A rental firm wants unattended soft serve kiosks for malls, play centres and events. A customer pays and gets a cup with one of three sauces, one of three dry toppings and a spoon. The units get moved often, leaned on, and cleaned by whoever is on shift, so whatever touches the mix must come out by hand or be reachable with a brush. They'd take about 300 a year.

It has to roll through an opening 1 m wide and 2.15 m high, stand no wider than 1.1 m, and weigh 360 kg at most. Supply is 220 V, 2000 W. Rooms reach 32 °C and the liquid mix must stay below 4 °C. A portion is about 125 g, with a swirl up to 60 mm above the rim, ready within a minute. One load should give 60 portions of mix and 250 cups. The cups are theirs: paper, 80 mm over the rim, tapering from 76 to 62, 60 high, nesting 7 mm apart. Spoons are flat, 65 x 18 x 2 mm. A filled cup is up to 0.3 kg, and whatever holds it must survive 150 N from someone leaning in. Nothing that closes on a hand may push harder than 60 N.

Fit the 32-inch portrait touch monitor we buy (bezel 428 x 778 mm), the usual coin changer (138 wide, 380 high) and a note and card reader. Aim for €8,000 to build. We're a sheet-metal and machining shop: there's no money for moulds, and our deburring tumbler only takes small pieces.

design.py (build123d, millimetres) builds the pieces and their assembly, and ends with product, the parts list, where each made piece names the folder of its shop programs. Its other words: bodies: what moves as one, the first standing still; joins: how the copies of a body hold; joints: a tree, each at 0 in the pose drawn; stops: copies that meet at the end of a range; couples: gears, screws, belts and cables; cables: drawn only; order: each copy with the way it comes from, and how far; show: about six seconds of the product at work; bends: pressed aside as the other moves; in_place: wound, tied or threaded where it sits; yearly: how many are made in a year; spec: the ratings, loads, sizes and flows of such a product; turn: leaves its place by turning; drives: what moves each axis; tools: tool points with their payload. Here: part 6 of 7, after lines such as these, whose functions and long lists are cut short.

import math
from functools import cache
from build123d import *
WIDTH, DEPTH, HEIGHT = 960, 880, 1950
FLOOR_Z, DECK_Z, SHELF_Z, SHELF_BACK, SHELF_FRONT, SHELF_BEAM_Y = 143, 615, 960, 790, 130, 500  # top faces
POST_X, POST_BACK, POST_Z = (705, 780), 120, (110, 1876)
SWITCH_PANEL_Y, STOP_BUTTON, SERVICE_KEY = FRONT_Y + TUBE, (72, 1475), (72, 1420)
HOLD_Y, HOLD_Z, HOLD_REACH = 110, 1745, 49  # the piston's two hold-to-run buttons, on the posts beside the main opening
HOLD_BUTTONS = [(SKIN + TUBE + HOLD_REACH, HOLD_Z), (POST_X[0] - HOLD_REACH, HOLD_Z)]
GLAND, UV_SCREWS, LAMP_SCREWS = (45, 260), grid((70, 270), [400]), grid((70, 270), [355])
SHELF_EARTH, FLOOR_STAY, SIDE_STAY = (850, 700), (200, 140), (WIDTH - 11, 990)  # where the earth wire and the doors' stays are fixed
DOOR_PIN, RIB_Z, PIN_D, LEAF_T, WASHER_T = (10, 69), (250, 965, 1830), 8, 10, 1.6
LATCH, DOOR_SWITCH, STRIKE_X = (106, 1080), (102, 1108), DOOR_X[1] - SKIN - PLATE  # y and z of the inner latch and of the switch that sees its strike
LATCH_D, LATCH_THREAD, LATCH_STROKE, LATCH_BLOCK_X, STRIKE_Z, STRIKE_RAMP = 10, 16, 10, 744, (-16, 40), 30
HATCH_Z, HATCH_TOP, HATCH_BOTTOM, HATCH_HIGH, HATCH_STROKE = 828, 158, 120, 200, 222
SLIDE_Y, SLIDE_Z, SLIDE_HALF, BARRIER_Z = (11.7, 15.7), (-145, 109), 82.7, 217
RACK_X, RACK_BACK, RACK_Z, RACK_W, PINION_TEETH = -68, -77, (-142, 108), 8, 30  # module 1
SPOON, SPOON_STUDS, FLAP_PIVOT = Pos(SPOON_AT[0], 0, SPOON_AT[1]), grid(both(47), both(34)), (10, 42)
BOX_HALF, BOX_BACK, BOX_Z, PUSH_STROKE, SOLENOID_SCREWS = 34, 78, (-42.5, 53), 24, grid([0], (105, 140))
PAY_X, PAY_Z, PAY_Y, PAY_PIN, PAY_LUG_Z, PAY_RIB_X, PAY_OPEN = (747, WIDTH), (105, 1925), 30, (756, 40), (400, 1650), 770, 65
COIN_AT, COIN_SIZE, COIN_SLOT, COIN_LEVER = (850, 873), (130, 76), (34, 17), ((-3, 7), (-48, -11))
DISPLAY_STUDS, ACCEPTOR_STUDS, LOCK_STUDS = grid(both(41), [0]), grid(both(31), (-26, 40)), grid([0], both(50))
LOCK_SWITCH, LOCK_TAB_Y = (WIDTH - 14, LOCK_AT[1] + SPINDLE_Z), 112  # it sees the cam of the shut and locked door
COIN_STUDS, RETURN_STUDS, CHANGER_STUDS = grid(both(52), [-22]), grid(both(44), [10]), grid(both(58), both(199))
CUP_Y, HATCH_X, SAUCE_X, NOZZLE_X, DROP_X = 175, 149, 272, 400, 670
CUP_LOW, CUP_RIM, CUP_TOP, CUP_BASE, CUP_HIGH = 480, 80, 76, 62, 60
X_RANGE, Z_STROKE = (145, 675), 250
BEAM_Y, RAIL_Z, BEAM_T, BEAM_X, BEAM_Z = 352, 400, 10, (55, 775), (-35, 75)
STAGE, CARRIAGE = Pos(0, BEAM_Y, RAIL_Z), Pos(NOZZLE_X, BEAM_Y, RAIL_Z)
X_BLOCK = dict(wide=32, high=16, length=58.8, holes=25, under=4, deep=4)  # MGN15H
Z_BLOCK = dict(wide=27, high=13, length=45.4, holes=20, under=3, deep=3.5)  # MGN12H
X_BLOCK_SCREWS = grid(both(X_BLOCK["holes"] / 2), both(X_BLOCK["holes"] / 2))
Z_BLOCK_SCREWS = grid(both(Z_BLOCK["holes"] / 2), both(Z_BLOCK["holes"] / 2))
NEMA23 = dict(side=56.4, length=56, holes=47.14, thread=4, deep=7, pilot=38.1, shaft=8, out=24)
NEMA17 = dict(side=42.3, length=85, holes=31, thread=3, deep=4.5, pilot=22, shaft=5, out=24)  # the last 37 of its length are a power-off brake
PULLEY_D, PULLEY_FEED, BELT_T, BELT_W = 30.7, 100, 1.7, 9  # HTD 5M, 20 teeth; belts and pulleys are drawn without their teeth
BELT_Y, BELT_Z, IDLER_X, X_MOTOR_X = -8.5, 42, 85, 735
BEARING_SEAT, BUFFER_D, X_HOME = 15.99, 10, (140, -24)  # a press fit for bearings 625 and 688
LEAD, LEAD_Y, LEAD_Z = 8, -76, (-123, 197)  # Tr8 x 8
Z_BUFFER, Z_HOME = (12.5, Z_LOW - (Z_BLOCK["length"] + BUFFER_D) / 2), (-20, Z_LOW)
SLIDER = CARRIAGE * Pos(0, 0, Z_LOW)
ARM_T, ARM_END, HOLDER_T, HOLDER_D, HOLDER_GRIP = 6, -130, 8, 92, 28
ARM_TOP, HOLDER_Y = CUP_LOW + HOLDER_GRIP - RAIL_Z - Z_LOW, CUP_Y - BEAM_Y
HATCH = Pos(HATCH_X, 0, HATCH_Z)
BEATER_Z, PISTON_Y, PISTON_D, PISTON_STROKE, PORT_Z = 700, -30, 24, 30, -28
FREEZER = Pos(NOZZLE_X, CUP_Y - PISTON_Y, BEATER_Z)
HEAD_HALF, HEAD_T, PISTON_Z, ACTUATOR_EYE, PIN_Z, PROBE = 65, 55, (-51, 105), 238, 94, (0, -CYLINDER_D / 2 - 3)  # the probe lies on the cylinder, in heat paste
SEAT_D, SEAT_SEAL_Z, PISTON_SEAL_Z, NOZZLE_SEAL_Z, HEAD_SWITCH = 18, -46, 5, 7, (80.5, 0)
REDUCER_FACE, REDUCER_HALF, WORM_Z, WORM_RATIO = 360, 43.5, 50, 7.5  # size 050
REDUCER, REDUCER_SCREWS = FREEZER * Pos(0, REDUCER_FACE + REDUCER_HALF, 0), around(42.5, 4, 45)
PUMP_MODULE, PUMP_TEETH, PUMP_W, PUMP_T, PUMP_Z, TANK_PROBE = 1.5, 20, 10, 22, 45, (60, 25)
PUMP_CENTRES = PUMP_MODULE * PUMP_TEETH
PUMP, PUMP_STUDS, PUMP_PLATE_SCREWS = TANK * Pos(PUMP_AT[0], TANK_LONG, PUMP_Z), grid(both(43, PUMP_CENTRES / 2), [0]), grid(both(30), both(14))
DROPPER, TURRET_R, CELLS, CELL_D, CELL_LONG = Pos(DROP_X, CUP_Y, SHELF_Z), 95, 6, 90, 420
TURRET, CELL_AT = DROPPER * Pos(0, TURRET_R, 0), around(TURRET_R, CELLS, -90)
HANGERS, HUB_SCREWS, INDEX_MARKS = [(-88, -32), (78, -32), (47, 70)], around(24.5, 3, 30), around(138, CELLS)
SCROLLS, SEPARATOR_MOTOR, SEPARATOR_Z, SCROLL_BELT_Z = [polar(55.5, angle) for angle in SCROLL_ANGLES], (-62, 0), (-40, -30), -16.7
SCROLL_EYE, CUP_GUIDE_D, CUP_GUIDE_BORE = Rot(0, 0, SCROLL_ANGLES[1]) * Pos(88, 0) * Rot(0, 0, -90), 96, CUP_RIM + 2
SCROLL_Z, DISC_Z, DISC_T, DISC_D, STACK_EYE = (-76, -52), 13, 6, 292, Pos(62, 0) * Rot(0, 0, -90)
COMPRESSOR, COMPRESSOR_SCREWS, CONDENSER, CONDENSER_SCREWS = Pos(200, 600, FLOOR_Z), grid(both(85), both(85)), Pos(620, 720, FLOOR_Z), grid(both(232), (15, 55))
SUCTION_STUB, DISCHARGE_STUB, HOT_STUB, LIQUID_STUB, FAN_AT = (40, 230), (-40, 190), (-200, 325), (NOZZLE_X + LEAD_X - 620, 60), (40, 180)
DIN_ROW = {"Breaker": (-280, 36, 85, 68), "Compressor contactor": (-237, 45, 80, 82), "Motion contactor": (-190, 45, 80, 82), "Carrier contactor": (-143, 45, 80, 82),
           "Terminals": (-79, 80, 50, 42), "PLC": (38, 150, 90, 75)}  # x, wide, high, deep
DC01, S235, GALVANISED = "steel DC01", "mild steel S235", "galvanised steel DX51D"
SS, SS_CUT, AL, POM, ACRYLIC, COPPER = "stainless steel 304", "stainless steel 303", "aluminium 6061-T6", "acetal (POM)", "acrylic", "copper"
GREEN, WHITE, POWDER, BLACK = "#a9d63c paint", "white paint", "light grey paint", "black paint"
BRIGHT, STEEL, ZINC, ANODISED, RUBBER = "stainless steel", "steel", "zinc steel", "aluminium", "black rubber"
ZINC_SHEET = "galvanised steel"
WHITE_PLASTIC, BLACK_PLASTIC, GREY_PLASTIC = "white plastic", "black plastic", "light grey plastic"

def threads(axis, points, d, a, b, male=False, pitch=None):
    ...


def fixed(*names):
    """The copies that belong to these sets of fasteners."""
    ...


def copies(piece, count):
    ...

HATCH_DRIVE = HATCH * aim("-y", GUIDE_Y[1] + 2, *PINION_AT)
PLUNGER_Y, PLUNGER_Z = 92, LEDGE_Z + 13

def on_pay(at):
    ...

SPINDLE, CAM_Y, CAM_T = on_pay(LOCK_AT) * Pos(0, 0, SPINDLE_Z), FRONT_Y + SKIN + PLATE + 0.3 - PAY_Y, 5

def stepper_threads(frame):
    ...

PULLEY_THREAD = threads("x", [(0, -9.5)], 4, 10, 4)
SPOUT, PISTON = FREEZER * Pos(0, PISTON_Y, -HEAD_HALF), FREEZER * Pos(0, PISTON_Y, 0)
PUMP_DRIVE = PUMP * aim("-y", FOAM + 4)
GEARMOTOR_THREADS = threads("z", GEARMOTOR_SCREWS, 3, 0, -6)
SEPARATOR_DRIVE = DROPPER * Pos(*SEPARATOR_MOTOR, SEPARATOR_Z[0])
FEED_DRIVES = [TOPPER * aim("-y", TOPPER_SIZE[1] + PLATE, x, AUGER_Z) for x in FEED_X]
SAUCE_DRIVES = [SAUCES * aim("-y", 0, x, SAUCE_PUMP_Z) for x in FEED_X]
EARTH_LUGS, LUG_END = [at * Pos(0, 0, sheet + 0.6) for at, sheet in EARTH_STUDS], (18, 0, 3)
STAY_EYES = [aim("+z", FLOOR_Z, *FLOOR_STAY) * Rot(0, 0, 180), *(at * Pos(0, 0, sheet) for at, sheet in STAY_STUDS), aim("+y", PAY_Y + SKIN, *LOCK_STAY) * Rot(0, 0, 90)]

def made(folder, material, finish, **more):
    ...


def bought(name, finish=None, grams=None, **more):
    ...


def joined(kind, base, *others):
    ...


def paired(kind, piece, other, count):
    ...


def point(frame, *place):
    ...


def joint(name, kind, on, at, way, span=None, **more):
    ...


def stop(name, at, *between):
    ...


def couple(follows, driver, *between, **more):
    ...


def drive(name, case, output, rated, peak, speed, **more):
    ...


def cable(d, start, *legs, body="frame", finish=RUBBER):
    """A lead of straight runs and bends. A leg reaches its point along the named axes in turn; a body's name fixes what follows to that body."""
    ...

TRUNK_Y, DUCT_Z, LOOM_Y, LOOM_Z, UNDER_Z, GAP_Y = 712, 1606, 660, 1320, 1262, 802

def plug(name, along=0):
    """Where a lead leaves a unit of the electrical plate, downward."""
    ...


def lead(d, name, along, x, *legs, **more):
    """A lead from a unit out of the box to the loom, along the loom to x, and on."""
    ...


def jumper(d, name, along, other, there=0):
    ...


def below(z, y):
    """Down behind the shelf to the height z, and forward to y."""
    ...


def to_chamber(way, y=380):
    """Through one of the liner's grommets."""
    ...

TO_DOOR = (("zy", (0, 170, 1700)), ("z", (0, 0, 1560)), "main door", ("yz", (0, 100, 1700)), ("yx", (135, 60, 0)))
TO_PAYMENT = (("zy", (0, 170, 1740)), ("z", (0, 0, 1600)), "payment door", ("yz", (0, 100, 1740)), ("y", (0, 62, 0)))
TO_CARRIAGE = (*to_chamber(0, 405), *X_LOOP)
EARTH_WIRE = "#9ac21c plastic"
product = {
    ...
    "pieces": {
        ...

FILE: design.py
        "Spoon flap": made("spoon_flap", ACRYLIC, "#e4eadf plastic"),
        "Payment skin": made("payment_skin", DC01, GREEN),
        "Payment rim": made("payment_rim", DC01, WHITE),
        "Payment rib": made("payment_rib", DC01, WHITE),
        "Payment cap": made("payment_cap", DC01, WHITE),
        "Payment lug": made("payment_lug", S235, WHITE),
        "Coin chute": made("coin_chute", DC01, WHITE),
        "Cash chute": made("cash_chute", DC01, WHITE),
        "Display": bought("LED credit display 24 V 1 W", BLACK_PLASTIC, 60, threads=threads("y", DISPLAY_STUDS, 4, 0, 9, True)),
        "Display window": bought("LED credit display 24 V 1 W", "#7a1212 plastic", 3),
        "Acceptor base": bought("note and card acceptor, MDB 24 V 15 W", BLACK_PLASTIC, 120, threads=threads("y", ACCEPTOR_STUDS, 4, 0, 11, True)),
        "Acceptor bezel": bought("note and card acceptor, MDB 24 V 15 W", "#e6d21e plastic", 110),
        "Note stacker": bought("note stacker for the acceptor, 400 notes", BLACK_PLASTIC, 900),
        "Lock housing": bought("flush swing-handle lock 30 x 115", "chrome", 150, threads=threads("y", LOCK_STUDS, 4, 0, 9, True)),
        "Lock handle": bought("flush swing-handle lock 30 x 115", "chrome", 110, threads=threads("y", [(0, 0)], 5, CAM_Y + CAM_T - 0.2, CAM_Y - 10)),
        "Lock cam": made("lock_cam", SS, BRIGHT),
        "Coin plate": bought("coin entry plate with return lever", BLACK_PLASTIC, 140, threads=threads("y", COIN_STUDS, 4, 0, 9, True)),
        "Coin ring": bought("coin entry plate with return lever", "#f07820 plastic", 4),
        "Coin slot": bought("coin entry plate with return lever", "chrome", 20),
        "Coin lever": bought("coin entry plate with return lever", "#f07820 plastic", 8),
        "Coin return cup": bought("coin return cup with flap", BLACK_PLASTIC, 90, threads=threads("y", RETURN_STUDS, 3, 0, 8, True)),
        "Coin changer": bought("five-tube coin changer, MDB 24 V 30 W", "dark grey plastic", 2300),
        "X beam": made("x_beam", AL, ANODISED),
        "Beam spacer": made("beam_spacer", AL, ANODISED),
        "X rail": bought("linear guide MGN15H x 600", STEEL, 590),
        "Z rail": bought("linear guide MGN12H x 300", STEEL, 190),
        "X block": bought("linear guide MGN15H x 600", STEEL, 92, threads=threads("y", X_BLOCK_SCREWS, 3, -X_BLOCK["high"], X_BLOCK["deep"] - X_BLOCK["high"])),
        "Z block": bought("linear guide MGN12H x 300", STEEL, 54, threads=threads("y", Z_BLOCK_SCREWS, 3, -Z_BLOCK["high"], Z_BLOCK["deep"] - Z_BLOCK["high"])),
        "Buffer": bought("rubber buffer 10 x 12 with M4 stud", RUBBER, 4, threads=threads("z", [(0, 0)], 4, 0, -8, True)),
        "Top buffer": bought("FOOT 10x3"),
        "Home sensor": bought("inductive proximity sensor M8 x 1, 24 V PNP, 3 mm range on any metal", "nickel", 15, threads=threads("z", [(0, 0)], 8, -2, -32, True, 1)),
        "Sensor nut": bought("ISO4035 M8x1", "nickel"),
        "X motor": bought("stepper motor NEMA 23, 1.26 N m, 2.8 A, 24 V drive", BLACK, 540, threads=stepper_threads(NEMA23)),
        "Z motor": bought("stepper motor NEMA 17, 0.55 N m, 2 A, 24 V drive, with power-off brake 0.4 N m, 24 V 0.3 A", BLACK, 480, threads=stepper_threads(NEMA17)),
        "X rotor": bought("stepper motor NEMA 23, 1.26 N m, 2.8 A, 24 V drive", STEEL, 180),
        "Z rotor": bought("stepper motor NEMA 17, 0.55 N m, 2 A, 24 V drive, with power-off brake 0.4 N m, 24 V 0.3 A", STEEL, 90),
        "X pulley": bought("timing pulley HTD 5M, 20 teeth, bore 8", "aluminium", 28, threads=PULLEY_THREAD),
        "Idler wheel": made("idler_wheel", AL, "aluminium"),
        "Idler bearing inner": bought("BEARING 625"),
        "Idler bearing outer": bought("BEARING 625"),
        "Idler spacer": made("idler_spacer", SS_CUT, BRIGHT),
        "Idler nut plate": made("idler_nut_plate", SS, BRIGHT),
        "Belt guard": made("belt_guard", SS, BRIGHT),
        "Guard spacer": bought("aluminium spacer sleeve 4.3 x 8 x 20", "aluminium", 2),
        "X belt": bought("timing belt HTD 1400-5M-9", RUBBER, 45),
        "X carriage": made("x_carriage", AL, ANODISED),
        "Belt clamp": made("belt_clamp", AL, ANODISED),
        "Z column": made("z_column", AL, ANODISED),
        "Cable bracket": made("cable_bracket", SS, BRIGHT),
        "Carriage grommet": bought("open rubber grommet for a 22 hole in 2 mm", RUBBER, 3, material="rubber EPDM"),
        "Z motor plate": made("z_motor_plate", AL, ANODISED),
        "Z bearing plate": made("z_bearing_plate", AL, ANODISED),
        "Z bearing inner": bought("BEARING 688"),
        "Z bearing outer": bought("BEARING 688"),
        "Lead screw": bought("lead screw Tr8 x 8 x 320 with an 8 k5 journal and brass nut", BRIGHT, 105),
        "Lead nut": bought("lead screw Tr8 x 8 x 320 with an 8 k5 journal and brass nut", "brass", 12),
        "Coupling": bought("clamp coupling 19 x 25, bores 5 and 8", "aluminium", 16),
        "Z slider": made("z_slider", AL, ANODISED),
        "Arm": made("arm", SS, BRIGHT),
        "Cup holder": made("cup_holder", POM, WHITE_PLASTIC),
        "Cup sensor": bought("diffuse photoelectric sensor 24 V, 20 x 20 x 9", BLACK_PLASTIC, 10),
        "Cup": bought("paper cup 200 ml", "#5fc4cf paint", 6, prop=True),
        "Freezer front plate": made("freezer_front_plate", SS, BRIGHT),
        "Freezer rear plate": made("freezer_rear_plate", SS, BRIGHT),
        "Seal housing": made("seal_housing", SS, BRIGHT),
        "Freezing cylinder": made("freezing_cylinder", SS, BRIGHT),
        "Feed stub": made("feed_stub", SS, BRIGHT),
        "Evaporator coil": made("evaporator_coil", COPPER, "copper"),
        "Freezer bed": made("freezer_bed", SS, BRIGHT),
        "Freezer cover": made("freezer_cover", SS, BRIGHT),
        "Freezer foam": bought("two-part polyurethane resin, poured and foamed in place", "#e8d9a0 plastic", 170, material="foam"),
        "Temperature probe": bought("NTC temperature probe 6 x 50", BRIGHT, 9),
        "Head switch": bought("capacitive proximity switch 24 V, 20 x 20 x 9", BLACK_PLASTIC, 10),
        "Beater seal": bought("food-grade lip seal 20 x 35 x 6", RUBBER, 6, material="rubber NBR"),
        "Drive bracket": made("drive_bracket", S235, POWDER),
        "Centring sleeve": made("centring_sleeve", AL, ANODISED),
        "Bed lagging": bought("self-adhesive closed-cell foam insulation sheet", GREY_PLASTIC, 25, material="foam"),
        "Reducer": bought("worm reducer size 050, 7.5 to 1, IEC 80 B5", "#3d6fb0 paint", 2300, threads=threads("y", REDUCER_SCREWS, 8, -REDUCER_HALF, 12 - REDUCER_HALF)),
        "Worm wheel": bought("worm reducer size 050, 7.5 to 1, IEC 80 B5", "bronze", 850),
        "Worm": bought("worm reducer size 050, 7.5 to 1, IEC 80 B5", STEEL, 350),
        "Beater motor": bought("three-phase motor IEC 80 B5, 220 V 0.75 kW, 1400 rpm", "#3d6fb0 paint", 7600),
        "Beater rotor": bought("three-phase motor IEC 80 B5, 220 V 0.75 kW, 1400 rpm", STEEL, 2900),
        "Drive socket": made("drive_socket", SS_CUT, BRIGHT),
        "Socket key": bought("parallel key DIN 6885 A 8 x 7 x 50", STEEL, 21),
        "Socket washer": bought("shaft end washer 8.4 x 32 x 3", ZINC, 17),
        "Beater shaft": made("beater_shaft", SS, BRIGHT),
        "Beater hub": made("beater_hub", SS, BRIGHT),
        "Beater ring": made("beater_ring", SS, BRIGHT),
        "Beater helix": made("beater_helix", SS, BRIGHT),
        "Scraper blade": made("scraper_blade", POM, WHITE_PLASTIC),
        "Blade cushion": bought("food-grade silicone washer 6 x 12 x 3, 40 Shore A", "#f0ede4 plastic", 0.3, material="silicone"),
        "Blade screw": bought("stainless low-head shoulder screw 6 x 8, M5", BRIGHT, 4, threads=threads("z", [(0, 0)], 5, 0, -5, True)),
        "End pusher": made("end_pusher", POM, WHITE_PLASTIC),
        "Dispense head": made("dispense_head", POM, WHITE_PLASTIC),
        "Head seal": bought("ORING 102x3", material="silicone"),
        "Idler rod": made("idler_rod", SS, BRIGHT),
        "Nozzle": made("nozzle", POM, WHITE_PLASTIC),
        "Nozzle seal": bought("ORING 20x2.5", material="silicone"),
        "Piston": made("piston", POM, WHITE_PLASTIC),
        "Piston seal": bought("ORING 20x2.5", material="silicone"),
        "Seat seal": bought("ORING 14x2.5", material="silicone"),
        "Head stud": bought("stainless stud M8 x 85, threaded 32 and 10", BRIGHT, 30, threads=threads("z", [(0, 0)], 8, 0, 32, True) + threads("z", [(0, 0)], 8, 85, 75, True)),
        "Hand nut": bought("stainless star knob DIN 6335, M8", BRIGHT, 45, threads=threads("z", [(0, 0)], 8, 0, 24)),
        "Valve actuator": bought("screw actuator 24 V 1.5 A, 30 stroke, 300 N, 20 mm/s, with two limit switches", "aluminium", 620),
        "Actuator rod": bought("screw actuator 24 V 1.5 A, 30 stroke, 300 N, 20 mm/s, with two limit switches", BRIGHT, 80, threads=threads("x", [(0, PIN_Z)], 6, -6, 6)),
        "Release screw": bought("stainless knurled screw DIN 464 M6 x 25", BRIGHT, 24, threads=threads("z", [(0, 0)], 6, 0, -25, True)),
        "Actuator spacer": made("actuator_spacer", SS_CUT, BRIGHT),
        "Tank trough": made("tank_trough", SS, BRIGHT),
        "Tank front": made("tank_front", SS, BRIGHT),
        "Tank rear": made("tank_rear", SS, BRIGHT),
        "Tank jacket": made("tank_jacket", SS, BRIGHT),
        "Jacket front": made("jacket_front", SS, BRIGHT),
        "Jacket rear": made("jacket_rear", SS, BRIGHT),
        "Tank rim": made("tank_rim", SS, BRIGHT),
        "Tank lid": made("tank_lid", SS, BRIGHT),
        "Lid knob": bought("mushroom knob 32, M5", BLACK_PLASTIC, 12, threads=threads("z", [(0, 0)], 5, 0, 12)),
        "Lid lagging": bought("self-adhesive closed-cell foam insulation sheet 13, with a washable skin", GREY_PLASTIC, 70, material="foam"),
        "Tank foam": bought("two-part polyurethane resin, poured and foamed in place", "#e8d9a0 plastic", 220, material="foam"),
        "Level probe": bought("low-mix level probe 24 V, stainless tip in an insulating sleeve", BRIGHT, 18),
        "Cooling loop": made("cooling_loop", COPPER, "copper"),
        "Downpipe": made("downpipe", SS, BRIGHT),
        "Check valve": bought("silicone duckbill check valve, flange 10", "#f0ede4 plastic", 1, material="silicone"),
        "Feed sleeve": bought("half shell of closed-cell foam pipe insulation, 46 across", RUBBER, 7, material="foam"),
        "Cold sleeve": made("cold_sleeve", COPPER, "copper"),
        "Pickup tube": made("pickup_tube", SS, BRIGHT),
        "Pump hub": made("pump_hub", SS, BRIGHT),
        "Pump seal": bought("food-grade lip seal 10 x 18 x 5", RUBBER, 2, material="rubber NBR"),
        "Pump body": made("pump_body", POM, "#b9a58a plastic"),
        "Pump O-ring": bought("silicone O-ring 59 x 2", "#f0ede4 plastic", 1, material="silicone"),
        "Pump cover": made("pump_cover", POM, "#b9a58a plastic"),
        "Air tube": made("air_tube", SS, BRIGHT),
        "Air jet": bought("silicone orifice cap 0.3 for a 6 tube", "#f0ede4 plastic", 1, material="silicone"),
        "Relief valve": bought("stainless relief valve M6 with knurled body, opens at 1.5 bar", BRIGHT, 22, threads=threads("z", [(0, 0)], 6, 0, -11.5, True)),
        "Pump drive gear": made("pump_drive_gear", POM, WHITE_PLASTIC),
        "Pump idler gear": made("pump_idler_gear", POM, WHITE_PLASTIC),
        "Pump pin": bought("ISO2338 10x20", BRIGHT),
        "Pump shaft": made("pump_shaft", SS, BRIGHT),
        "Pump motor plate": made("pump_motor_plate", AL, ANODISED),
        "Pump motor": bought("planetary gear motor 36, 24 V 1.2 A, 300 rpm, 0.4 N m", BRIGHT, 330, threads=GEARMOTOR_THREADS),
        "Pump motor output": bought("planetary gear motor 36, 24 V 1.2 A, 300 rpm, 0.4 N m", STEEL, 35),
        "Pump stud": bought("stainless weld stud M5 x 45", BRIGHT, 6, material=SS, threads=threads("z", [(0, 0)], 5, 45, 1, True)),
        "Thumb nut": bought("DIN466 M5", BRIGHT),
        "Feed plug": made("feed_plug", SS, BRIGHT),
        "Feed seal": bought("ORING 8x1.5", material="silicone"),
        "Feed tube": made("feed_tube", SS, BRIGHT),
        "Dropper deck": made("dropper_deck", SS, BRIGHT),
        "Hanger": made("hanger", AL, ANODISED),
        "Separator plate": made("separator_plate", AL, ANODISED),
        "Scroll": made("scroll", POM, WHITE_PLASTIC),
        "Separator motor": bought("planetary gear motor 36, 24 V 0.5 A, 45 rpm, 1 N m, with Hall encoder", BRIGHT, 340, threads=GEARMOTOR_THREADS),
        "Separator motor output": bought("planetary gear motor 36, 24 V 0.5 A, 45 rpm, 1 N m, with Hall encoder", STEEL, 35),
        "Cup guide": made("cup_guide", POM, WHITE_PLASTIC),
        "Scroll pin": bought("stainless spring pin ISO 8752 3 x 20", BRIGHT, 0.7),
        "Scroll magnet": bought("MAGNET 6x3"),
        "Scroll sensor": bought("Hall switch 24 V PNP, 20 x 20 x 9", BLACK_PLASTIC, 10),
        "Index sensor": bought("inductive proximity sensor M8 x 1, 24 V PNP, 3 mm range on any metal", "nickel", 15, threads=threads("z", [(0, 0)], 8, -2, -32, True, 1)),
        "Turret spool": made("turret_spool", POM, WHITE_PLASTIC),
        "Scroll pulley": bought("timing pulley GT2, 40 teeth, bore 12, cross-drilled hub, without flanges", "aluminium", 17),
        "Separator pulley": bought("timing pulley GT2, 40 teeth, bore 8", "aluminium", 21, threads=PULLEY_THREAD),
        "Scroll belt": bought("timing belt 406-2GT-9", RUBBER, 6),
        "Stack sensor": bought("diffuse photoelectric sensor 24 V, 20 x 20 x 9", BLACK_PLASTIC, 10),
        "Turret motor": bought("planetary gear motor 36, 24 V 0.3 A, 5 rpm, 2.5 N m, with Hall encoder", BRIGHT, 380, threads=GEARMOTOR_THREADS),
        "Turret motor output": bought("planetary gear motor 36, 24 V 0.3 A, 5 rpm, 2.5 N m, with Hall encoder", STEEL, 35),
        "Turret hub": made("turret_hub", POM, WHITE_PLASTIC),
        "Turret base disc": made("turret_base_disc", ACRYLIC, BLACK_PLASTIC),
        "Turret top disc": made("turret_top_disc", ACRYLIC, "clear"),
        "Cup tube": made("cup_tube", ACRYLIC, "clear"),
        "Cup stack": bought("seven nested paper cups", "#5fc4cf paint", 42, prop=True),
        "Topping block": made("topping_block", POM, WHITE_PLASTIC),
        "Topping spacer": bought("aluminium spacer sleeve 5.3 x 15 x 40", "aluminium", 17),
        "Auger": made("auger", POM, WHITE_PLASTIC),
        "Feed motor plate": made("feed_motor_plate", SS, BRIGHT),
        "Feed motor": bought("planetary gear motor 36, 24 V 0.5 A, 45 rpm, 1 N m", BRIGHT, 330, threads=GEARMOTOR_THREADS),
        "Feed motor output": bought("planetary gear motor 36, 24 V 0.5 A, 45 rpm, 1 N m", STEEL, 35),
        "Canister": made("canister", ACRYLIC, "clear"),
        "Canister lid": made("canister_lid", POM, WHITE_PLASTIC),
        "Funnel": made("funnel", POM, WHITE_PLASTIC),
        "Funnel cover": made("funnel_cover", ACRYLIC, "clear"),
        "Topping flaps": made("topping_flaps", "silicone", "#f0ede4 plastic"),
        "Flap bar": made("flap_bar", SS, BRIGHT),
        "Sauce rack": made("sauce_rack", SS, BRIGHT),
        "Sauce pump": bought("peristaltic pump with gear motor 24 V 0.4 A, 100 rpm, 0.3 N m, silicone tube", "#3f7fd0 plastic", 210),
        "Sauce rotor": bought("peristaltic pump with gear motor 24 V 0.4 A, 100 rpm, 0.3 N m, silicone tube", WHITE_PLASTIC, 20),
        "Sauce bottle": bought("polypropylene sauce bottle 1.3 l with dip tube", "#f0ede4 plastic", 95, material="PP"),
        "Nozzle plate": made("nozzle_plate", SS, BRIGHT),
        "Sauce nozzle": made("sauce_nozzle", SS, BRIGHT),
        "Compressor": bought("hermetic compressor R404A, 220 V 900 W, with overload protector and rubber mounts", BLACK, 24000),
        "Condenser": bought("finned condenser 440 x 350 with axial fan and its motor, 230 V 60 W", "dark grey paint", 9500),
        "Fan": bought("finned condenser 440 x 350 with axial fan and its motor, 230 V 60 W", "aluminium", 700),
        "Discharge line": made("discharge_line", COPPER, "copper"),
        "Liquid line": made("liquid_line", COPPER, "copper"),
        "Inlet line": made("inlet_line", COPPER, "copper"),
        "Branch line": made("branch_line", COPPER, "copper"),
        "Tank line": made("tank_line", COPPER, "copper"),
        "Outlet line": made("outlet_line", COPPER, "copper"),
        "Suction tee": bought("copper solder tee 12 with a side socket 8", "copper", 20, material=COPPER),
        "Link line": made("link_line", COPPER, "copper"),
        "Suction line": made("suction_line", COPPER, "copper"),
        "Pressure regulator": bought("evaporator pressure regulator 12, set to 4.3 bar", "brass", 380, material="brass CW617N"),
        "Low pressure switch": bought("low-pressure cut-out switch 0.5 bar, 24 V, with solder tail", "brass", 40, material="brass CW617N"),
        "Service valve": bought("Schrader access valve 1/4 SAE with cap and solder tail 8", "brass", 25, material="brass CW617N"),
        "Outlet lagging": bought("slit self-sealing foam pipe insulation 12 x 9, 275 long", RUBBER, 10, material="foam"),
        "Link lagging": bought("slit self-sealing foam pipe insulation 12 x 9, 565 long", RUBBER, 20, material="foam"),
        "Suction lagging": bought("slit self-sealing foam pipe insulation 12 x 9, 415 long", RUBBER, 15, material="foam"),
        "Filter drier": bought("combined liquid receiver and filter drier with copper tails", "copper", 260, material=COPPER),
        "Liquid tee": bought("brass solder distributor 8, two side outlets", "brass", 45, material="brass CW617N"),
        "Pressure switch": bought("high-pressure cut-out switch 28 bar, 24 V, with solder tail", "brass", 40, material="brass CW617N"),
        "Solenoid valve": bought("refrigerant solenoid valve 24 V 8 W", "brass", 320, material="brass CW617N"),
        "Expansion valve": bought("thermostatic expansion valve R404A, with exchangeable orifice", "brass", 280, material="brass CW617N"),
        "Electrical plate": made("electrical_plate", GALVANISED, ZINC_SHEET),
        "Electrical cover": made("electrical_cover", GALVANISED, ZINC_SHEET),
        "Cable entry": bought("clip-in brush grommet for a 650 x 36 slot", RUBBER, 60, material="rubber EPDM"),
        "Earth stud": bought("STUD M5x12", ZINC),
        "Earth washer": bought("serrated lock washer DIN 6798 A 5.3", ZINC, 0.3),
        "Earth nut": bought("ISO4032 M5", BRIGHT),
        "Earth lug": bought("crimp ring lug M5 for the earth wire", "tin", 2),
        "Stay stud": bought("STUD M5x12", ZINC),
        "Stay eye": bought("swaged stainless eye for 2 mm wire rope", BRIGHT, 3),
        "Stay nut": bought("ISO4032 M5", BRIGHT),
        "Plate standoff": bought("STANDOFF M5x20", ZINC),
        "Board standoff": bought("STANDOFF M3x10", ZINC),
        "DIN rail": bought("DIN rail 35 x 7.5 x 440", ZINC, 150),
        "Breaker": bought("two-pole breaker 32 A with 30 mA earth-leakage trip, DIN clip", WHITE_PLASTIC, 220),

        "Compressor contactor": bought("contactor 230 V 18 A, coil 24 V, DIN clip", GREY_PLASTIC, 350),
        "Motion contactor": bought("contactor 18 A, coil 24 V, for the stop circuit, DIN clip", GREY_PLASTIC, 350),
        "Carrier contactor": bought("contactor 18 A, coil 24 V, for the hatch interlock, DIN clip", GREY_PLASTIC, 350),
        "Terminals": bought("terminal strip 12 x 6 mm2 with fuses and earth, DIN clip", "#3f7fd0 plastic", 180),
        "PLC": bought("PLC 24 V 10 W, 32 inputs with three counters, 24 outputs, two pulse axes, two NTC inputs, DIN clip", "dark grey plastic", 520),
        "Power supply": bought("enclosed switching supply 230 V to 24 V 14.6 A", "aluminium", 780),
        "Logic supply": bought("enclosed switching supply 230 V to 24 V 10 A", "aluminium", 1000),
        "Inverter": bought("inverter 220 V 0.75 kW with safe torque off", "dark grey plastic", 1100),
        "X driver": bought("stepper driver 24 V 4.2 A", BLACK, 230),
        "Z driver": bought("stepper driver 24 V 2.2 A, adjustable from 0.3 A", BLACK, 230),
        "Light controller": bought("RGB LED controller 24 V 6 A", WHITE_PLASTIC, 70),
        "Driver board": made("driver_board", "FR4", "green"),
        "Button screw M3x6": bought("ISO7380 M3x6", BRIGHT),
        "Button screw M3x8": bought("ISO7380 M3x8", BRIGHT),
        "Button screw M3x10": bought("ISO7380 M3x10", BRIGHT),
        "Button screw M3x12": bought("ISO7380 M3x12", BRIGHT),
        "Button screw M3x14": bought("ISO7380 M3x14", BRIGHT),
        "Button screw M4x6": bought("ISO7380 M4x6", BRIGHT),
        "Security screw M4x6": bought("tamper-proof button screw M4 x 6, pin in hexagon", BRIGHT, 1, threads=threads("z", [(0, 0)], 4, 0, -6, True)),  # the pin is left out
        "Button screw M4x8": bought("ISO7380 M4x8", BRIGHT),
        "Button screw M4x10": bought("ISO7380 M4x10", BRIGHT),
        "Button screw M4x12": bought("ISO7380 M4x12", BRIGHT),
        "Button screw M4x14": bought("ISO7380 M4x14", BRIGHT),
        "Knurled screw M4x14": bought("stainless knurled screw M4 x 14, head 12", BRIGHT, 10, threads=threads("z", [(0, 0)], 4, 0, -14, True)),
        "Button screw M4x30": bought("ISO7380 M4x30", BRIGHT),
        "Button screw M5x8": bought("ISO7380 M5x8", BRIGHT),
        "Button screw M5x10": bought("ISO7380 M5x10", BRIGHT),
        "Cap screw M3x10": bought("ISO4762 M3x10", BRIGHT),
        "Cap screw M3x12": bought("ISO4762 M3x12", BRIGHT),
        "Cap screw M3x16": bought("ISO4762 M3x16", BRIGHT),
        "Cap screw M4x14": bought("ISO4762 M4x14", BRIGHT),
        "Cap screw M4x16": bought("ISO4762 M4x16", BRIGHT),
        "Cap screw M5x20": bought("ISO4762 M5x20", BRIGHT),
        "Cap screw M5x30": bought("ISO4762 M5x30", BRIGHT),
        "Cap screw M5x100": bought("ISO4762 M5x100", BRIGHT),
        "Cap screw M6x10": bought("ISO4762 M6x10", BRIGHT),
        "Cap screw M6x12": bought("ISO4762 M6x12", BRIGHT),
        "Cap screw M6x14": bought("ISO4762 M6x14", BRIGHT),
        "Cap screw M6x30": bought("ISO4762 M6x30", BRIGHT),
        "Cap screw M6x90": bought("ISO4762 M6x90", BRIGHT),
        "Cap screw M8x16": bought("ISO4762 M8x16", BRIGHT),
        "Cap screw M8x20": bought("ISO4762 M8x20", BRIGHT),
        "Cap screw M8x50": bought("ISO4762 M8x50", BRIGHT),
        "Cap screw M10x35": bought("ISO4762 M10x35", BRIGHT),
        "Clinch nut M3": bought("CLINCH M3", ZINC),
        "Clinch nut M4": bought("CLINCH M4", ZINC),
        "Clinch nut M5": bought("CLINCH M5", ZINC),
        "Clinch nut M6": bought("CLINCH M6", ZINC),
        "Clinch stud M4x10": bought("STUD M4x10", GREEN),
        "Clinch stud M4x14": bought("STUD M4x14", GREEN),
        "Clinch stud M4x40": bought("STUD M4x40", GREEN),
        "Nut M3": bought("ISO4032 M3", BRIGHT),
        "Nut M4": bought("ISO4032 M4", BRIGHT),
        "Nut M10": bought("ISO4032 M10", BRIGHT),
        "Set screw M3x6": bought("ISO4026 M3x6", BRIGHT),
        "Set screw M4x5": bought("ISO4026 M4x5", BRIGHT),
        "Set screw M4x6": bought("ISO4026 M4x6", BRIGHT),
        "Set screw M4x8": bought("ISO4026 M4x8", BRIGHT),
        "Set screw M4x10": bought("ISO4026 M4x10", BRIGHT),
        "Set screw M5x6": bought("self-locking set screw M5 x 6 with a nylon patch, DIN 267-28", ZINC, 0.6, threads=threads("z", [(0, 0)], 5, 0, -6, True)),
    },
    "bodies": {
        "frame": [],
        "main door": ["Hinge pin-1", "Hinge pin-2", "Hinge pin-3", "Door skin-1", *copies("Door rim", 2), *copies("Door rib", 3), "Door grommet-1", "Strike-1",
            *copies("Door cap", 2), "Edge light-1", "Screen-1", "Screen glass-1", *copies("Screen bracket", 2), "Computer-1", "Service panel-1", "Service screen-1",
            "Window pane-1", "Window clamp ring-1", "Window trim-1", "Neon swirl-1", "Neon cup-1", "Neon drip-1", *copies("Neon ray", 3), "Hatch frame-1",
            *copies("Hatch guide", 2), *copies("Guide spacer", 2), "Hatch motor plate-1", "Hatch motor-1", *copies("Light barrier", 2), *copies("Hatch switch", 2), "Spoon frame-1", "Spoon box-1",
            "Spoon floor-1", "Spoon ledge-1", "Spoon deflector-1", *copies("Spoon gate strip", 2), "Spoon magazine-1", "Spoon solenoid-1", "Earth stud-2", "Earth washer-2", "Earth nut-2",
            "Earth lug-2", "Stay stud-1", "Stay eye-2", "Stay nut-1",
            *fixed("screen", "computer", "window studs", "window", "hatch studs", "guides", "hatch drive", "hatch motor", "left barrier", "right barrier", "shut switch", "open switch", "spoon studs", "spoon box", "left pivot nut", "right pivot nut", "left pivot", "right pivot", "solenoid")],
        "payment door": ["Hinge pin-4", "Hinge pin-5", "Payment skin-1", "Payment rim-1", "Payment rib-1", *copies("Payment cap", 2), *copies("Payment lug", 2),
            *copies("Coin chute", 2), "Cash chute-1", "Display-1", "Display window-1", "Acceptor base-1", "Acceptor bezel-1", "Note stacker-1", "Lock housing-1",
            "Coin plate-1", "Coin ring-1", "Coin slot-1", "Coin return cup-1", "Coin changer-1", "Earth stud-3", "Earth washer-3", "Earth nut-3", "Earth lug-3",
            "Stay eye-4", *fixed("return cup", "fronts", "lock stay", "changer studs", "changer")],
        "latch": ["Latch pin-1"],
        "hatch": ["Hatch-1", "Hatch rack-1", "Sensing edge-1", "Hatch magnet-1", *fixed("rack")],
        "hatch pinion": ["Hatch pinion-1", "Hatch motor output-1", *fixed("pinion")],
        "spoon pusher": ["Spoon pusher-1", "Spoon plunger-1", *fixed("pusher")],
        "spoon flap": ["Spoon flap-1"],
        "lock": ["Lock handle-1", "Lock cam-1", *fixed("cam")],
        "coin lever": ["Coin lever-1"],
        "carriage": ["Z rail-1", "X block-1", "Buffer-3", "Top buffer-1", "Home sensor-2", "Sensor nut-2", "Z motor-1", "X carriage-1", "Belt clamp-1", "Z column-1",
            "Cable bracket-1", "Carriage grommet-1", "Z motor plate-1", "Z bearing plate-1", "Z bearing outer-1",
            *fixed("x block", "belt clamp", "column", "cable bracket", "z rail", "z motor plate", "z bearing plate", "z motor")],
        "slider": ["Z block-1", "Lead nut-1", "Z slider-1", "Arm-1", "Cup holder-1", "Cup sensor-1", "Cup-1",
            *fixed("z block", "lead nut", "arm", "holder", "cup sensor")],
        "x pulley": ["X rotor-1", "X pulley-1", *fixed("x pulley")],
        "z screw": ["Z rotor-1", "Z bearing inner-1", "Lead screw-1", "Coupling-1"],
        "x idler": ["Idler wheel-1", *copies("Idler bearing outer", 2)],
        "beater": ["Worm wheel-1", "Drive socket-1", "Socket key-1", "Socket washer-1", "Beater shaft-1", "Beater hub-1", *copies("Beater ring", 3),
            *copies("Beater helix", 2), *copies("Scraper blade", 3), *copies("Blade cushion", 3), *copies("Blade screw", 3), "End pusher-1", *fixed("socket", "end pusher")],
        "beater rotor": ["Worm-1", "Beater rotor-1"],
        "piston": ["Piston-1", "Piston seal-1", "Seat seal-1", "Actuator rod-1", "Release screw-1"],
        "pump shaft": ["Pump drive gear-1", "Pump shaft-1", "Pump motor output-1", *fixed("pump shaft")],
        "pump idler": ["Pump idler gear-1"],
        "scroll 1": ["Scroll-1", "Scroll pulley-1", "Scroll pin-1"],
        "scroll 2": ["Scroll-2", "Scroll pulley-2", "Scroll pin-2", "Scroll magnet-1"],
        "scroll 3": ["Scroll-3", "Scroll pulley-3", "Scroll pin-3"],
        "scroll 4": ["Scroll-4", "Scroll pulley-4", "Scroll pin-4"],
        "separator": ["Separator motor output-1", "Separator pulley-1", *fixed("separator pulley")],
        "turret": ["Turret motor output-1", "Turret hub-1", "Turret base disc-1", "Turret top disc-1", *copies("Cup tube", 6), *fixed("turret hub", "turret disc", "index marks")],
        "auger 1": ["Auger-1", "Feed motor output-1", *fixed("auger 1")],
        "auger 2": ["Auger-2", "Feed motor output-2", *fixed("auger 2")],
        "auger 3": ["Auger-3", "Feed motor output-3", *fixed("auger 3")],
        "sauce rotor 1": ["Sauce rotor-1"],
        "sauce rotor 2": ["Sauce rotor-2"],
        "sauce rotor 3": ["Sauce rotor-3"],
        "fan": ["Fan-1"],
    },
    "joins": [
        # Cabinet
        *[j for rail in copies("Base rail", 2) for j in joined("weld", rail, "Base front", *copies("Base cross tube", 2), "Floor")],
        *joined("weld", "Base rail-1", "Caster boss-1", "Caster boss-2"), *joined("weld", "Base rail-2", "Caster boss-3", "Caster boss-4"),
        *joined("weld", "Floor", "Base front", *copies("Base cross tube", 2), "Hinge post", *copies("Deck leg", 2)),
        *[j for side in ("Left side", "Right side") for j in joined("weld", side, "Floor", "Deck", "Shelf", "Shelf beam", "Back", "Roof")],
        *joined("weld", "Deck", *copies("Deck leg", 2)), *joined("weld", "Shelf", "Shelf beam"), *joined("weld", "Roof", "Back"),
        *joined("weld", "Hinge post", "Left side", "Roof", *copies("Main hinge leaf", 3)), *joined("weld", "Door post", *copies("Payment hinge leaf", 2)),
        *joined("weld", "Door post", "Lift stop", "Latch block", "Post tie"), *joined("weld", "Right side", "Lock keeper", "Lock switch tab"), *joined("weld", "Hinge post", "Switch panel", "Hold plate-1"), *joined("weld", "Door post", "Hold plate-2"),
        *joined("weld", "Louvre panel", "Air duct"), *joined("weld", "Floor", *copies("Duct cheek", 2)), *joined("glue", "Louvre panel", "Lower insect screen", "Upper insect screen"),
        *joined("glue", "Main door gasket", "Door post", "Hinge post", "Roof", "Floor"), *joined("glue", "Payment door gasket", "Door post", "Right side", "Roof", "Floor"),
        *joined("press", "Floor", *fixed("floor nuts", "shield nuts")), *joined("press", "Deck", *fixed("bed nuts", "liner nuts")), *joined("press", "Right side", "Stay stud-2"),
        *joined("press", "Shelf", *fixed("shelf nuts", "tie nuts", "nozzle nuts", "lamp nuts"), "Earth stud-4"), *joined("press", "Shield", *fixed("tray nuts")),
        *[j for k in (1, 2) for j in joined("crimp", f"Deck leg-{k}", f"Rivet nut M6-{2 * k - 1}", f"Rivet nut M6-{2 * k}", f"Rivet nut M5-{k}")],
        *joined("crimp", "Base front", "Rivet nut M5-3", "Rivet nut M5-4"),
        *joined("press", "Back", *fixed("panel nuts"), *copies("Plate standoff", 6)), *joined("press", "Roof", *fixed("post nuts")),
        *joined("magnet", "Floor", "Air filter"), *joined("rests", "Floor", "Waste tub", "Cash box"), *joined("snap", "Door post", "Main door pad"),
        *joined("snap", "Right side", "Payment door pad"), *joined("snap", "Liner", *copies("Grommet", 3)), *joined("weld", "Drip tray", "Drain spigot"),
        # Doors
        *joined("weld", "Door skin", *copies("Door rim", 2), *copies("Door rib", 3)), *joined("press", "Door skin", *fixed("window studs", "hatch studs", "spoon studs")),
        *[j for rim in copies("Door rim", 2) for j in joined("weld", rim, *copies("Door rib", 3))], *joined("weld", "Door rim-1", "Door rim-2", "Strike"),
        *joined("snap", "Door rib-2", "Door grommet"), *[j for cap in copies("Door cap", 2) for j in joined("weld", cap, *copies("Door rim", 2))], *joined("press", "Door rib-1", "Stay stud-1"),
        *joined("glue", "Door skin", "Edge light", "Window trim", "Spoon frame"), *joined("glue", "Hatch", "Sensing edge", "Hatch magnet"),
        *paired("press", "Hinge pin", "Door rib", 3), *[[f"Hinge pin-{k + 3}", f"Payment lug-{k}", "press"] for k in (1, 2)],
        *joined("glue", "Window pane", "Neon swirl", "Neon cup", "Neon drip", *copies("Neon ray", 3)),
        *joined("weld", "Spoon box", "Spoon floor", "Spoon ledge", "Spoon deflector"), *joined("weld", "Spoon ledge", *copies("Spoon gate strip", 2)),
        *joined("weld", "Spoon magazine", *copies("Spoon gate strip", 2)), *joined("press", "Spoon box", *fixed("left pivot nut", "right pivot nut")),
        *joined("weld", "Payment skin", "Payment rim", "Payment rib", *copies("Payment lug", 2), *copies("Coin chute", 2)), *joined("press", "Payment skin", *fixed("changer studs")),
        *joined("weld", "Payment rib", "Payment rim", *copies("Payment lug", 2)), *joined("weld", "Payment rim", *copies("Payment cap", 2)), *joined("weld", "Coin chute-2", "Cash chute"),
        *joined("glue", "Service panel", "Service screen"), *joined("glue", "Coin plate", "Coin ring", "Coin slot"),  # these come fixed in their bought units
        # Cup carrier
        *joined("press", "Idler wheel", *copies("Idler bearing outer", 2)), *joined("press", "Z bearing plate", "Z bearing outer"), *joined("snap", "Cable bracket", "Carriage grommet"),
        *joined("press", "Lead screw", "Z bearing inner"),  # the k5 journal's few thousandths aren't drawn
        *joined("clamp", "Coupling", "Lead screw", "Z rotor"), *joined("glue", "Z bearing plate", "Top buffer"), *joined("rests", "Cup holder", "Cup"),
        # Freezer
        *joined("weld", "Freezing cylinder", "Freezer front plate", "Freezer rear plate", "Feed stub"), *joined("solder", "Freezing cylinder", "Evaporator coil"),
        *[j for shell in ("Freezer bed", "Freezer cover") for j in joined("weld", shell, "Freezer front plate", "Freezer rear plate")], *joined("weld", "Freezer bed", "Freezer cover"),
        *joined("glue", "Freezer cover", "Freezer foam"), *joined("glue", "Tank jacket", "Tank foam"),  # the foam sticks by itself to all that it is poured round
        *joined("glue", "Freezer rear plate", "Temperature probe-1"), *joined("press", "Seal housing", "Beater seal"),
        *joined("weld", "Freezer rear plate", "Seal housing"), *joined("weld", "Beater shaft", "Beater hub"),
        *[j for helix in copies("Beater helix", 2) for j in joined("weld", helix, "Beater hub", *copies("Beater ring", 3))],
        *joined("press", "Dispense head", "Idler rod"),
        # Mix tank
        *joined("weld", "Tank trough", "Tank front", "Tank rear", "Tank rim", "Downpipe"), *joined("weld", "Tank jacket", "Jacket front", "Jacket rear", "Tank rim"),
        *joined("weld", "Tank rear", "Pump hub", *copies("Pump stud", 2)), *joined("solder", "Tank trough", "Cooling loop"), *joined("press", "Jacket rear", *fixed("pump plate nuts")),
        *[j for wall in ("Jacket rear", "Tank rear") for j in joined("glue", wall, "Temperature probe-2", "Level probe")], *joined("rests", "Tank rim", "Tank lid"), *joined("press", "Pump hub", "Pump seal"),
        *joined("press", "Pump body", "Pump pin"), *joined("press", "Air tube", "Pump cover", "Air jet"), *joined("weld", "Feed tube", *copies("Feed plug", 2)),
        *joined("weld", "Downpipe", "Feed stub"), *joined("solder", "Cold sleeve", "Downpipe", "Cooling loop"), *joined("press", "Pump body", "Pickup tube"), *joined("glue", "Tank lid", "Lid lagging"),
        *joined("glue", "Freezer bed", "Bed lagging"), *joined("glue", "Feed sleeve-1", "Feed sleeve-2"), *joined("glue", "Cold sleeve", *copies("Feed sleeve", 2)),
        # Dispensers
        *[j for disc_ in ("Turret base disc", "Turret top disc") for j in joined("glue", disc_, *copies("Cup tube", CELLS))],
        *paired("press", "Scroll pin", "Scroll pulley", 4), *paired("press", "Scroll pin", "Scroll", 4), *joined("press", "Scroll-2", "Scroll magnet"),
        *joined("rests", "Topping block", *copies("Canister", 3)), *paired("rests", "Canister lid", "Canister", 3),
        *joined("rests", "Sauce rack", *copies("Sauce bottle", 3)), *joined("press", "Sauce rack", *fixed("sauce pump nuts")), *joined("weld", "Nozzle plate", *copies("Sauce nozzle", 3)),
        *joined("solder", "Discharge line", "Compressor", "Condenser"), *joined("solder", "Liquid line", "Condenser", "Filter drier"),
        *joined("solder", "Liquid tee", "Filter drier", "Pressure switch", "Solenoid valve-1", "Branch line"), *joined("solder", "Branch line", "Solenoid valve-2"),
        *paired("solder", "Solenoid valve", "Expansion valve", 2), *joined("solder", "Inlet line", "Expansion valve-1", "Evaporator coil"),
        *joined("solder", "Tank line", "Expansion valve-2", "Cooling loop"), *joined("solder", "Suction tee", "Outlet line", "Pressure regulator", "Suction line", "Low pressure switch"),
        *joined("solder", "Link line", "Pressure regulator"), *joined("solder", "Compressor", "Service valve-1"), *joined("solder", "Condenser", "Service valve-2"),
        *[[f"{name} line-1", f"{name} lagging-1", "glue"] for name in ("Outlet", "Link", "Suction")],
        *joined("solder", "Outlet line", "Evaporator coil"), *joined("solder", "Link line", "Cooling loop"), *joined("solder", "Suction line", "Compressor"),
        # Controls
        *joined("press", "Electrical plate", *copies("Board standoff", 6), *fixed("plate nuts", "cover nuts")), *joined("snap", "Electrical plate", "Cable entry"),
        *joined("clamp", "DIN rail", *DIN_ROW),  # each has a sprung clip of its own
        *joined("press", "Earth stud-1", "Electrical plate"), *joined("press", "Earth stud-2", "Door rib-3"), *joined("press", "Earth stud-3", "Payment rib"),
    ],
    "joints": [
        joint("X", "slide", "frame", point(CARRIAGE, 0, -8, 0), "+x", [x - NOZZLE_X for x in X_RANGE], moves="carriage"),
        joint("Z", "slide", "carriage", point(SLIDER, 0, -50, 0), "+z", [0, Z_STROKE], moves="slider", after={"X": HATCH_X - NOZZLE_X}),
        joint("x pulley", "hinge", "frame", point(STAGE, X_MOTOR_X, BELT_Y, BELT_Z), "-y"),
        joint("x idler", "hinge", "frame", point(STAGE, IDLER_X, BELT_Y, BELT_Z), "-y"),
        joint("z screw", "hinge", "carriage", point(CARRIAGE, 0, LEAD_Y, 0), "-z"),
        joint("beater", "hinge", "frame", point(REDUCER), "+y"),
        joint("beater rotor", "hinge", "frame", point(REDUCER, 0, 0, WORM_Z), "+x"),
        joint("piston", "slide", "frame", point(PISTON), "+z", [0, PISTON_STROKE]),
        joint("pump shaft", "hinge", "frame", point(PUMP), "+y"),
        joint("pump idler", "hinge", "frame", point(PUMP, PUMP_CENTRES, PUMP_W / 2 - PUMP_T, 0), "+y"),
        joint("turret", "hinge", "frame", point(TURRET), "+z"),
        joint("separator", "hinge", "frame", point(SEPARATOR_DRIVE), "+z"),
        *[joint(f"scroll {k + 1}", "hinge", "frame", point(DROPPER, *p, sum(SEPARATOR_Z) / 2), "+z") for k, p in enumerate(SCROLLS)],
        *[joint(f"auger {k + 1}", "hinge", "frame", point(at), "+y") for k, at in enumerate(FEED_DRIVES)],
        *[joint(f"sauce rotor {k + 1}", "hinge", "frame", point(at), "+y") for k, at in enumerate(SAUCE_DRIVES)],
        joint("fan", "hinge", "frame", point(CONDENSER, FAN_AT[0], -70, FAN_AT[1]), "+y"),
        # Both doors lift off only when open: the strike holds the one down, the lift stop the other.
        joint("main door", "hinge", "frame", (*DOOR_PIN, RIB_Z[1]), "-z", [0, 90], after={"latch": LATCH_STROKE}, holds_by="hand", lifts_off=True),
        joint("payment door", "hinge", "frame", (*PAY_PIN, PAY_LUG_Z[0]), "-z", [0, PAY_OPEN], after={"lock": 90}, holds_by="hand", lifts_off=True),
        joint("latch", "slide", "frame", (POST_X[1], *LATCH), "+x", [0, LATCH_STROKE], holds_by=["Latch pin-1", "Latch body-1"]),
        joint("lock", "hinge", "payment door", point(SPINDLE), "+y", [0, 90], holds_by=["Lock handle-1", "Lock housing-1"]),
        joint("coin lever", "hinge", "payment door", point(on_pay(COIN_AT), COIN_LEVER[0][0], -4, COIN_LEVER[0][1]), "-y", [0, 15], holds_by=["Coin lever-1", "Coin plate-1"]),
        joint("hatch", "slide", "main door", point(HATCH, 0, sum(SLIDE_Y) / 2, 0), "+z", [-HATCH_STROKE, 0]),
        joint("hatch pinion", "hinge", "main door", point(HATCH_DRIVE), "+y"),
        joint("spoon pusher", "slide", "main door", point(SPOON, 0, PLUNGER_Y, PLUNGER_Z), "-y", [0, PUSH_STROKE]),
        joint("spoon flap", "hinge", "main door", point(SPOON, 0, *FLAP_PIVOT), "+x", slack=True),
    ],
    "stops": [
        stop("X", X_RANGE[0] - NOZZLE_X, "X block", "Buffer-1"), stop("X", X_RANGE[1] - NOZZLE_X, "X block", "Buffer-2"),
        stop("Z", 0, "Z block", "Buffer-3"), stop("Z", Z_STROKE, "Z block", "Top buffer"),
        stop("hatch", 0, "Hatch", "Hatch guide"), stop("hatch", -HATCH_STROKE, "Hatch", "Hatch guide"), stop("piston", PISTON_STROKE, "Actuator rod", "Valve actuator"),
        # The open doors hang on their stays, about two degrees short of these leaves
        stop("main door", 0, "Door rib-2", "Main door pad"), stop("main door", 90, "Door rim-2", "Main hinge leaf-2"),
        stop("payment door", 0, "Payment rim", "Payment door pad"), stop("payment door", PAY_OPEN, "Payment skin", "Payment hinge leaf"),
    ],
    "couples": [
        couple("x pulley", "X", "X pulley", "Belt clamp", ratio=360 / PULLEY_FEED, belt="X belt-1"),
        couple("x idler", "x pulley", "Idler wheel", "X pulley", belt="X belt-1"),
        couple("z screw", "Z", "Lead screw", "Lead nut", ratio=360 / LEAD, unit=True),
        couple("beater rotor", "beater", "Worm", "Worm wheel", ratio=WORM_RATIO, unit=True),
        couple("pump idler", "pump shaft", "Pump idler gear", "Pump drive gear", ratio=-1),
        couple("hatch pinion", "hatch", "Hatch pinion", "Hatch rack", ratio=360 / (math.pi * PINION_TEETH)),
        *[couple(f"scroll {k}", "separator", f"Scroll pulley-{k}", "Separator pulley", belt="Scroll belt-1") for k in (1, 2, 3, 4)],
    ],
    "drives": [
        drive("X", "X motor", "X rotor", 35, 51, 250), drive("Z", "Z motor", "Z rotor", 25, 45, 100),  # at the currents their drivers are set to
        drive("beater", "Beater motor", "Beater rotor", 33, 66, 1120), drive("piston", "Valve actuator", "Actuator rod", 300, 400, 20),
        drive("pump shaft", "Pump motor", "Pump motor output", 0.4, 1.2, 1800), drive("turret", "Turret motor", "Turret motor output", 2.5, 5, 30),
        drive("separator", "Separator motor", "Separator motor output", 1, 3, 270), drive("fan", "Condenser", "Fan", 0.2, 0.4, 8100),
        drive("hatch", "Hatch motor", "Hatch motor output", 25, 50, 100), drive("spoon pusher", "Spoon solenoid", "Spoon plunger", 8, 8, 300),
        *[drive(f"auger {k}", f"Feed motor-{k}", f"Feed motor output-{k}", 1, 3, 270) for k in (1, 2, 3)],
        *[drive(f"sauce rotor {k}", f"Sauce pump-{k}", f"Sauce rotor-{k}", 0.3, 0.6, 600) for k in (1, 2, 3)],
    ],
    "bends": [["Main door gasket-1", name] for name in ("Door rim-2", *copies("Door cap", 2), *copies("Door rib", 3))],
    "tools": [{"on": "Cup holder-1", "at": (NOZZLE_X, CUP_Y, CUP_LOW + HOLDER_GRIP), "payload_kg": 0.3}],
    # Mains, 220 V: cord 3 x 2.5 mm2, 32 A earth-leakage breaker, and two single cores of 6 mm2 to the fused terminals. From there 1.5 mm2 to the compressor contactor
    #   (fuse 16 A: compressor 5 A, fan 0.3 A) and to the inverter (fuse 10 A: beater 3.5 A), and 1 mm2 to each supply (fuse 4 A).
    # Logic, 24 V 10 A from the logic supply through fused terminals, 9.2 A at most: PLC 0.4 A, screen 2.3 A, computer 0.5 A, service panel 0.2 A, payment 1.9 A,
    #   light controller 2.8 A, sensors and encoders 0.2 A, contactor coils 0.3 A, and both refrigerant valves, 0.3 A each, which the PLC switches itself.
    # Motion, 24 V 14.6 A from the power supply through the motion contactor, 10.5 A with everything on at once.
    #   Its coil runs from a PLC output through the stop button, the head switch, the door switch and the lock switch; the service key bridges the last two, to wash, prime and jog.
    #   Its contacts also free the inverter's safe torque off, and report to the PLC.
    #   Driver board, 7.9 A, switched by the PLC, with a fuse for each output: piston 1.5 A and hatch 0.4 A on reversing relays; pump 1.2 A, turret 0.3 A, separator 0.5 A,
    #   augers 0.5 A each, sauces 0.4 A each, spoon solenoid 1 A and UV lamp 0.3 A on low-side switches. The piston's limit switches break its own circuit.
    #   The reversing outputs have Micro-Fit plugs and the low-side ones XH, so that their leads can't be swapped.
    #   The carrier contactor follows it, and its coil runs through the hatch's upper switch. It feeds the lift's brake 0.3 A, the X driver 1.8 A and the Z driver 0.45 A, which have step and direction
    #   from the PLC. The UV lamp's circuit runs through it, and through the service key's break contact.
    #   It also feeds all outputs of the driver board but hatch and spoon. The piston's feed runs on through the key's second break contact or, in service, through both hold buttons in series.
    #   The brake's cores run in the Z motor's lead.
    # The compressor contactor's coil runs from the PLC through both pressure switches.
    # The cord's earth core runs on to the earth terminal, and from there to the four studs and, in their leads, to compressor, fan, supplies, inverter and motor.
    # PLC inputs, each by a lead of its own that also feeds it: X and Z home, turret index, scroll home, hatch shut, hatch open, the encoders of turret, separator and hatch,
    #   cup sensor, stack sensor, light barrier, sensing edge, two temperature probes, level probe. A motor whose encoder slows is stopped, and the hatch reversed.
    # The computer reaches the PLC by RS232 and the payment units by MDB.
    # A lead of several cores is one cable; the sauce hoses and the doors' stays are drawn as cables too; plugs and cable ties are left out
    "cables": [
        cable(10, (GLAND[0], DEPTH + 260, 5), ("yzy", (0, DEPTH + 90, GLAND[1])), ("yzx", (plug("Breaker", -8)[0], DEPTH - 55, LOOM_Z - 20)), ("yz", (0, TRUNK_Y, DUCT_Z + 14)), ("yz", plug("Breaker", -8))),
        jumper(5, "Breaker", 4, "Terminals", -33), jumper(5, "Breaker", 12, "Terminals", -35), jumper(8, "Terminals", -27, "Compressor contactor", 12), jumper(8, "Terminals", -21, "Inverter", -24),
        jumper(7, "Terminals", -15, "Power supply", -60), jumper(8, "Terminals", -9, "Power supply", 60), jumper(7, "Terminals", -18, "Logic supply", -14), jumper(7, "Terminals", -12, "Logic supply", 14),
        jumper(8, "Terminals", -3, "Motion contactor", 15), jumper(4, "Terminals", 3, "PLC", -66), jumper(5, "Terminals", 9, "Light controller", -8),
        jumper(7, "Motion contactor", -5, "Carrier contactor", -18), jumper(7, "Motion contactor", 5, "Driver board", "supply"), jumper(4, "Motion contactor", -15, "Inverter", -10),
        jumper(4, "PLC", -70, "Motion contactor", 10), jumper(3, "PLC", -62, "Carrier contactor", 18), jumper(5, "Carrier contactor", 12, "X driver", -8), jumper(5, "Carrier contactor", 6, "Z driver", -8),
        jumper(4, "Carrier contactor", 0, "Driver board", "lamp"), jumper(3, "Carrier contactor", 21, "Driver board", "chamber"), jumper(4, "PLC", -58, "X driver"),
        jumper(4, "PLC", -50, "Z driver"), jumper(4, "PLC", -42, "Inverter"), jumper(6, "PLC", -34, "Driver board", "PLC"), jumper(3, "PLC", -26, "Compressor contactor"),
        lead(4, "Motion contactor", -10, STOP_BUTTON[0], ("zy", (0, SWITCH_PANEL_Y + 40, STOP_BUTTON[1]))),
        lead(4, "Motion contactor", 0, SERVICE_KEY[0] - 4, ("zy", (0, SWITCH_PANEL_Y + 40, SERVICE_KEY[1]))),
        lead(4, "Carrier contactor", -4, SERVICE_KEY[0] + 4, ("zy", (0, SWITCH_PANEL_Y + 40, SERVICE_KEY[1]))),
        *[lead(4, "Driver board", "hold", x, ("zy", (0, y + 40, z))) for y, (x, z) in [(SWITCH_PANEL_Y, SERVICE_KEY), *((HOLD_Y, q) for q in HOLD_BUTTONS)]],
        lead(4, "Motion contactor", 18, LOCK_SWITCH[0], ("zy", (0, PAY_Y + CAM_Y + CAM_T + 37.5, LOCK_SWITCH[1]))),
        cable(4, plug("Terminals", -38), ("zyx", point(EARTH_LUGS[0], *LUG_END)), finish=EARTH_WIRE),
        lead(4, "Terminals", -36, 126, *TO_DOOR, ("x", (215, 0, 0)), ("zyx", point(EARTH_LUGS[1], *LUG_END)), finish=EARTH_WIRE),
        lead(4, "Terminals", 38, 788, *TO_PAYMENT[:-1], ("y", (0, 76, 0)), ("zxy", point(EARTH_LUGS[2], *LUG_END)), finish=EARTH_WIRE),
        lead(4, "Terminals", -30, SHELF_EARTH[0] + 50, ("zyx", point(EARTH_LUGS[3], *LUG_END)), finish=EARTH_WIRE),
        cable(2, point(STAY_EYES[1], *LUG_END), ("xz", (95, 0, 192)), "frame", ("yzx", point(STAY_EYES[0], *LUG_END)), body="main door", finish=BRIGHT),
        cable(2, point(STAY_EYES[3], *LUG_END), ("z", (0, 0, 910)), "frame", ("xyz", point(STAY_EYES[2], *LUG_END)), body="payment door", finish=BRIGHT),
        lead(8, "Compressor contactor", -12, 28, *below(300, 600), ("x", point(COMPRESSOR, -135, 0, 0))),
        lead(6, "Compressor contactor", -4, 900, *below(FLOOR_Z + FAN_AT[1], 570), ("xy", point(CONDENSER, FAN_AT[0], -100, 0))),
        lead(9, "Inverter", 20, 585, *below(838, point(REDUCER, 0, 42, 0)[1])),
        lead(6, "X driver", 8, 800, *to_chamber(1, 395), ("xz", (800, 0, 370)), ("xyz", point(STAGE, X_MOTOR_X, 59, 8))),
        lead(6, "Z driver", 8, 352, *TO_CARRIAGE, ("zx", (NOZZLE_X, 0, 171)), ("y", point(CARRIAGE, 0, -49, 0))),
        lead(4, "PLC", -18, 360, *TO_CARRIAGE, ("yzx", (NOZZLE_X + Z_HOME[0], 345, RAIL_Z + Z_HOME[1])), ("y", point(CARRIAGE, 0, -21.5, 0))),
        lead(3, "PLC", -10, 366, *TO_CARRIAGE, ("xyz", (NOZZLE_X - 36, 311, 470)), ("yz", (0, 290, 300)), "slider", ("y", (0, 268, 0)), ("zyx", (NOZZLE_X, 242, 545)), ("z", point(SLIDER, 0, -110, ARM_TOP + HOLDER_T + 9))),
        lead(4, "PLC", -2, 372, *to_chamber(0, 412), ("xzy", point(STAGE, X_HOME[0], 21.5, X_HOME[1]))),
        lead(5, "Driver board", "piston", 770, *to_chamber(2, 330), ("zxyx", (500, CUP_Y, 808)), ("xz", point(PISTON, 33, 0, 135))),
        lead(4, "Driver board", "turret", 778, *to_chamber(2, 340), ("zyxz", (DROP_X, CUP_Y + TURRET_R, 830)), ("z", point(TURRET, 0, 0, -96))),
        lead(4, "Driver board", "separator", 786, *to_chamber(2, 350), ("zxy", (*point(SEPARATOR_DRIVE)[:2], 800)), ("z", point(SEPARATOR_DRIVE, 0, 0, -96))),
        lead(4, "PLC", -22, 794, *to_chamber(2, 360), ("zyx", (DROP_X + 12, CUP_Y + TURRET_R + 8, 840)), ("z", point(TURRET, 0, 0, -92))),
        lead(4, "PLC", -14, 810, *to_chamber(2, 370), ("zxy", (*point(SEPARATOR_DRIVE, -12, 0, 0)[:2], 790)), ("z", point(SEPARATOR_DRIVE, 0, 0, -92))),
        lead(3, "PLC", -6, 818, *to_chamber(2, CUP_Y + TURRET_R), ("xz", point(TURRET, *INDEX_MARKS[0], DISC_Z - 37.5))),
        lead(3, "PLC", 2, 826, *to_chamber(2, point(DROPPER * SCROLL_EYE)[1]), ("xz", point(DROPPER * SCROLL_EYE, 0, 0, SEPARATOR_Z[0] - 9))),
        lead(4, "Carrier contactor", -8, 750, *to_chamber(2, 400), ("xz", (320, 0, SHELF_Z - 23)), ("x", (UV_SCREWS[1][0] - 10, 0, 0))),
        lead(4, "Light controller", 16, 726, *to_chamber(2, LAMP_SCREWS[1][1]), ("xz", (320, 0, SHELF_Z - 23)), ("x", (LAMP_SCREWS[1][0] - 10, 0, 0))),
        lead(3, "PLC", 6, 742, *to_chamber(2, CUP_Y), ("xz", point(DROPPER * STACK_EYE, 0, 0, SEPARATOR_Z[0] - 9))),
        lead(3, "Motion contactor", 20, 734, *to_chamber(2, 320), ("zxy", (540, 200, BEATER_Z)), ("x", point(FREEZER, HEAD_SWITCH[0] + 5, 0, 0))),
        lead(4, "Motion contactor", -20, POST_X[0] - 30, ("z", (0, 0, DUCT_Z)), ("yzx", (STRIKE_X - 37.5, *DOOR_SWITCH))),
        lead(4, "Driver board", "pump", point(PUMP)[0], ("zy", (0, 720, 1100)), ("zy", point(PUMP_DRIVE, 0, 0, -96))),
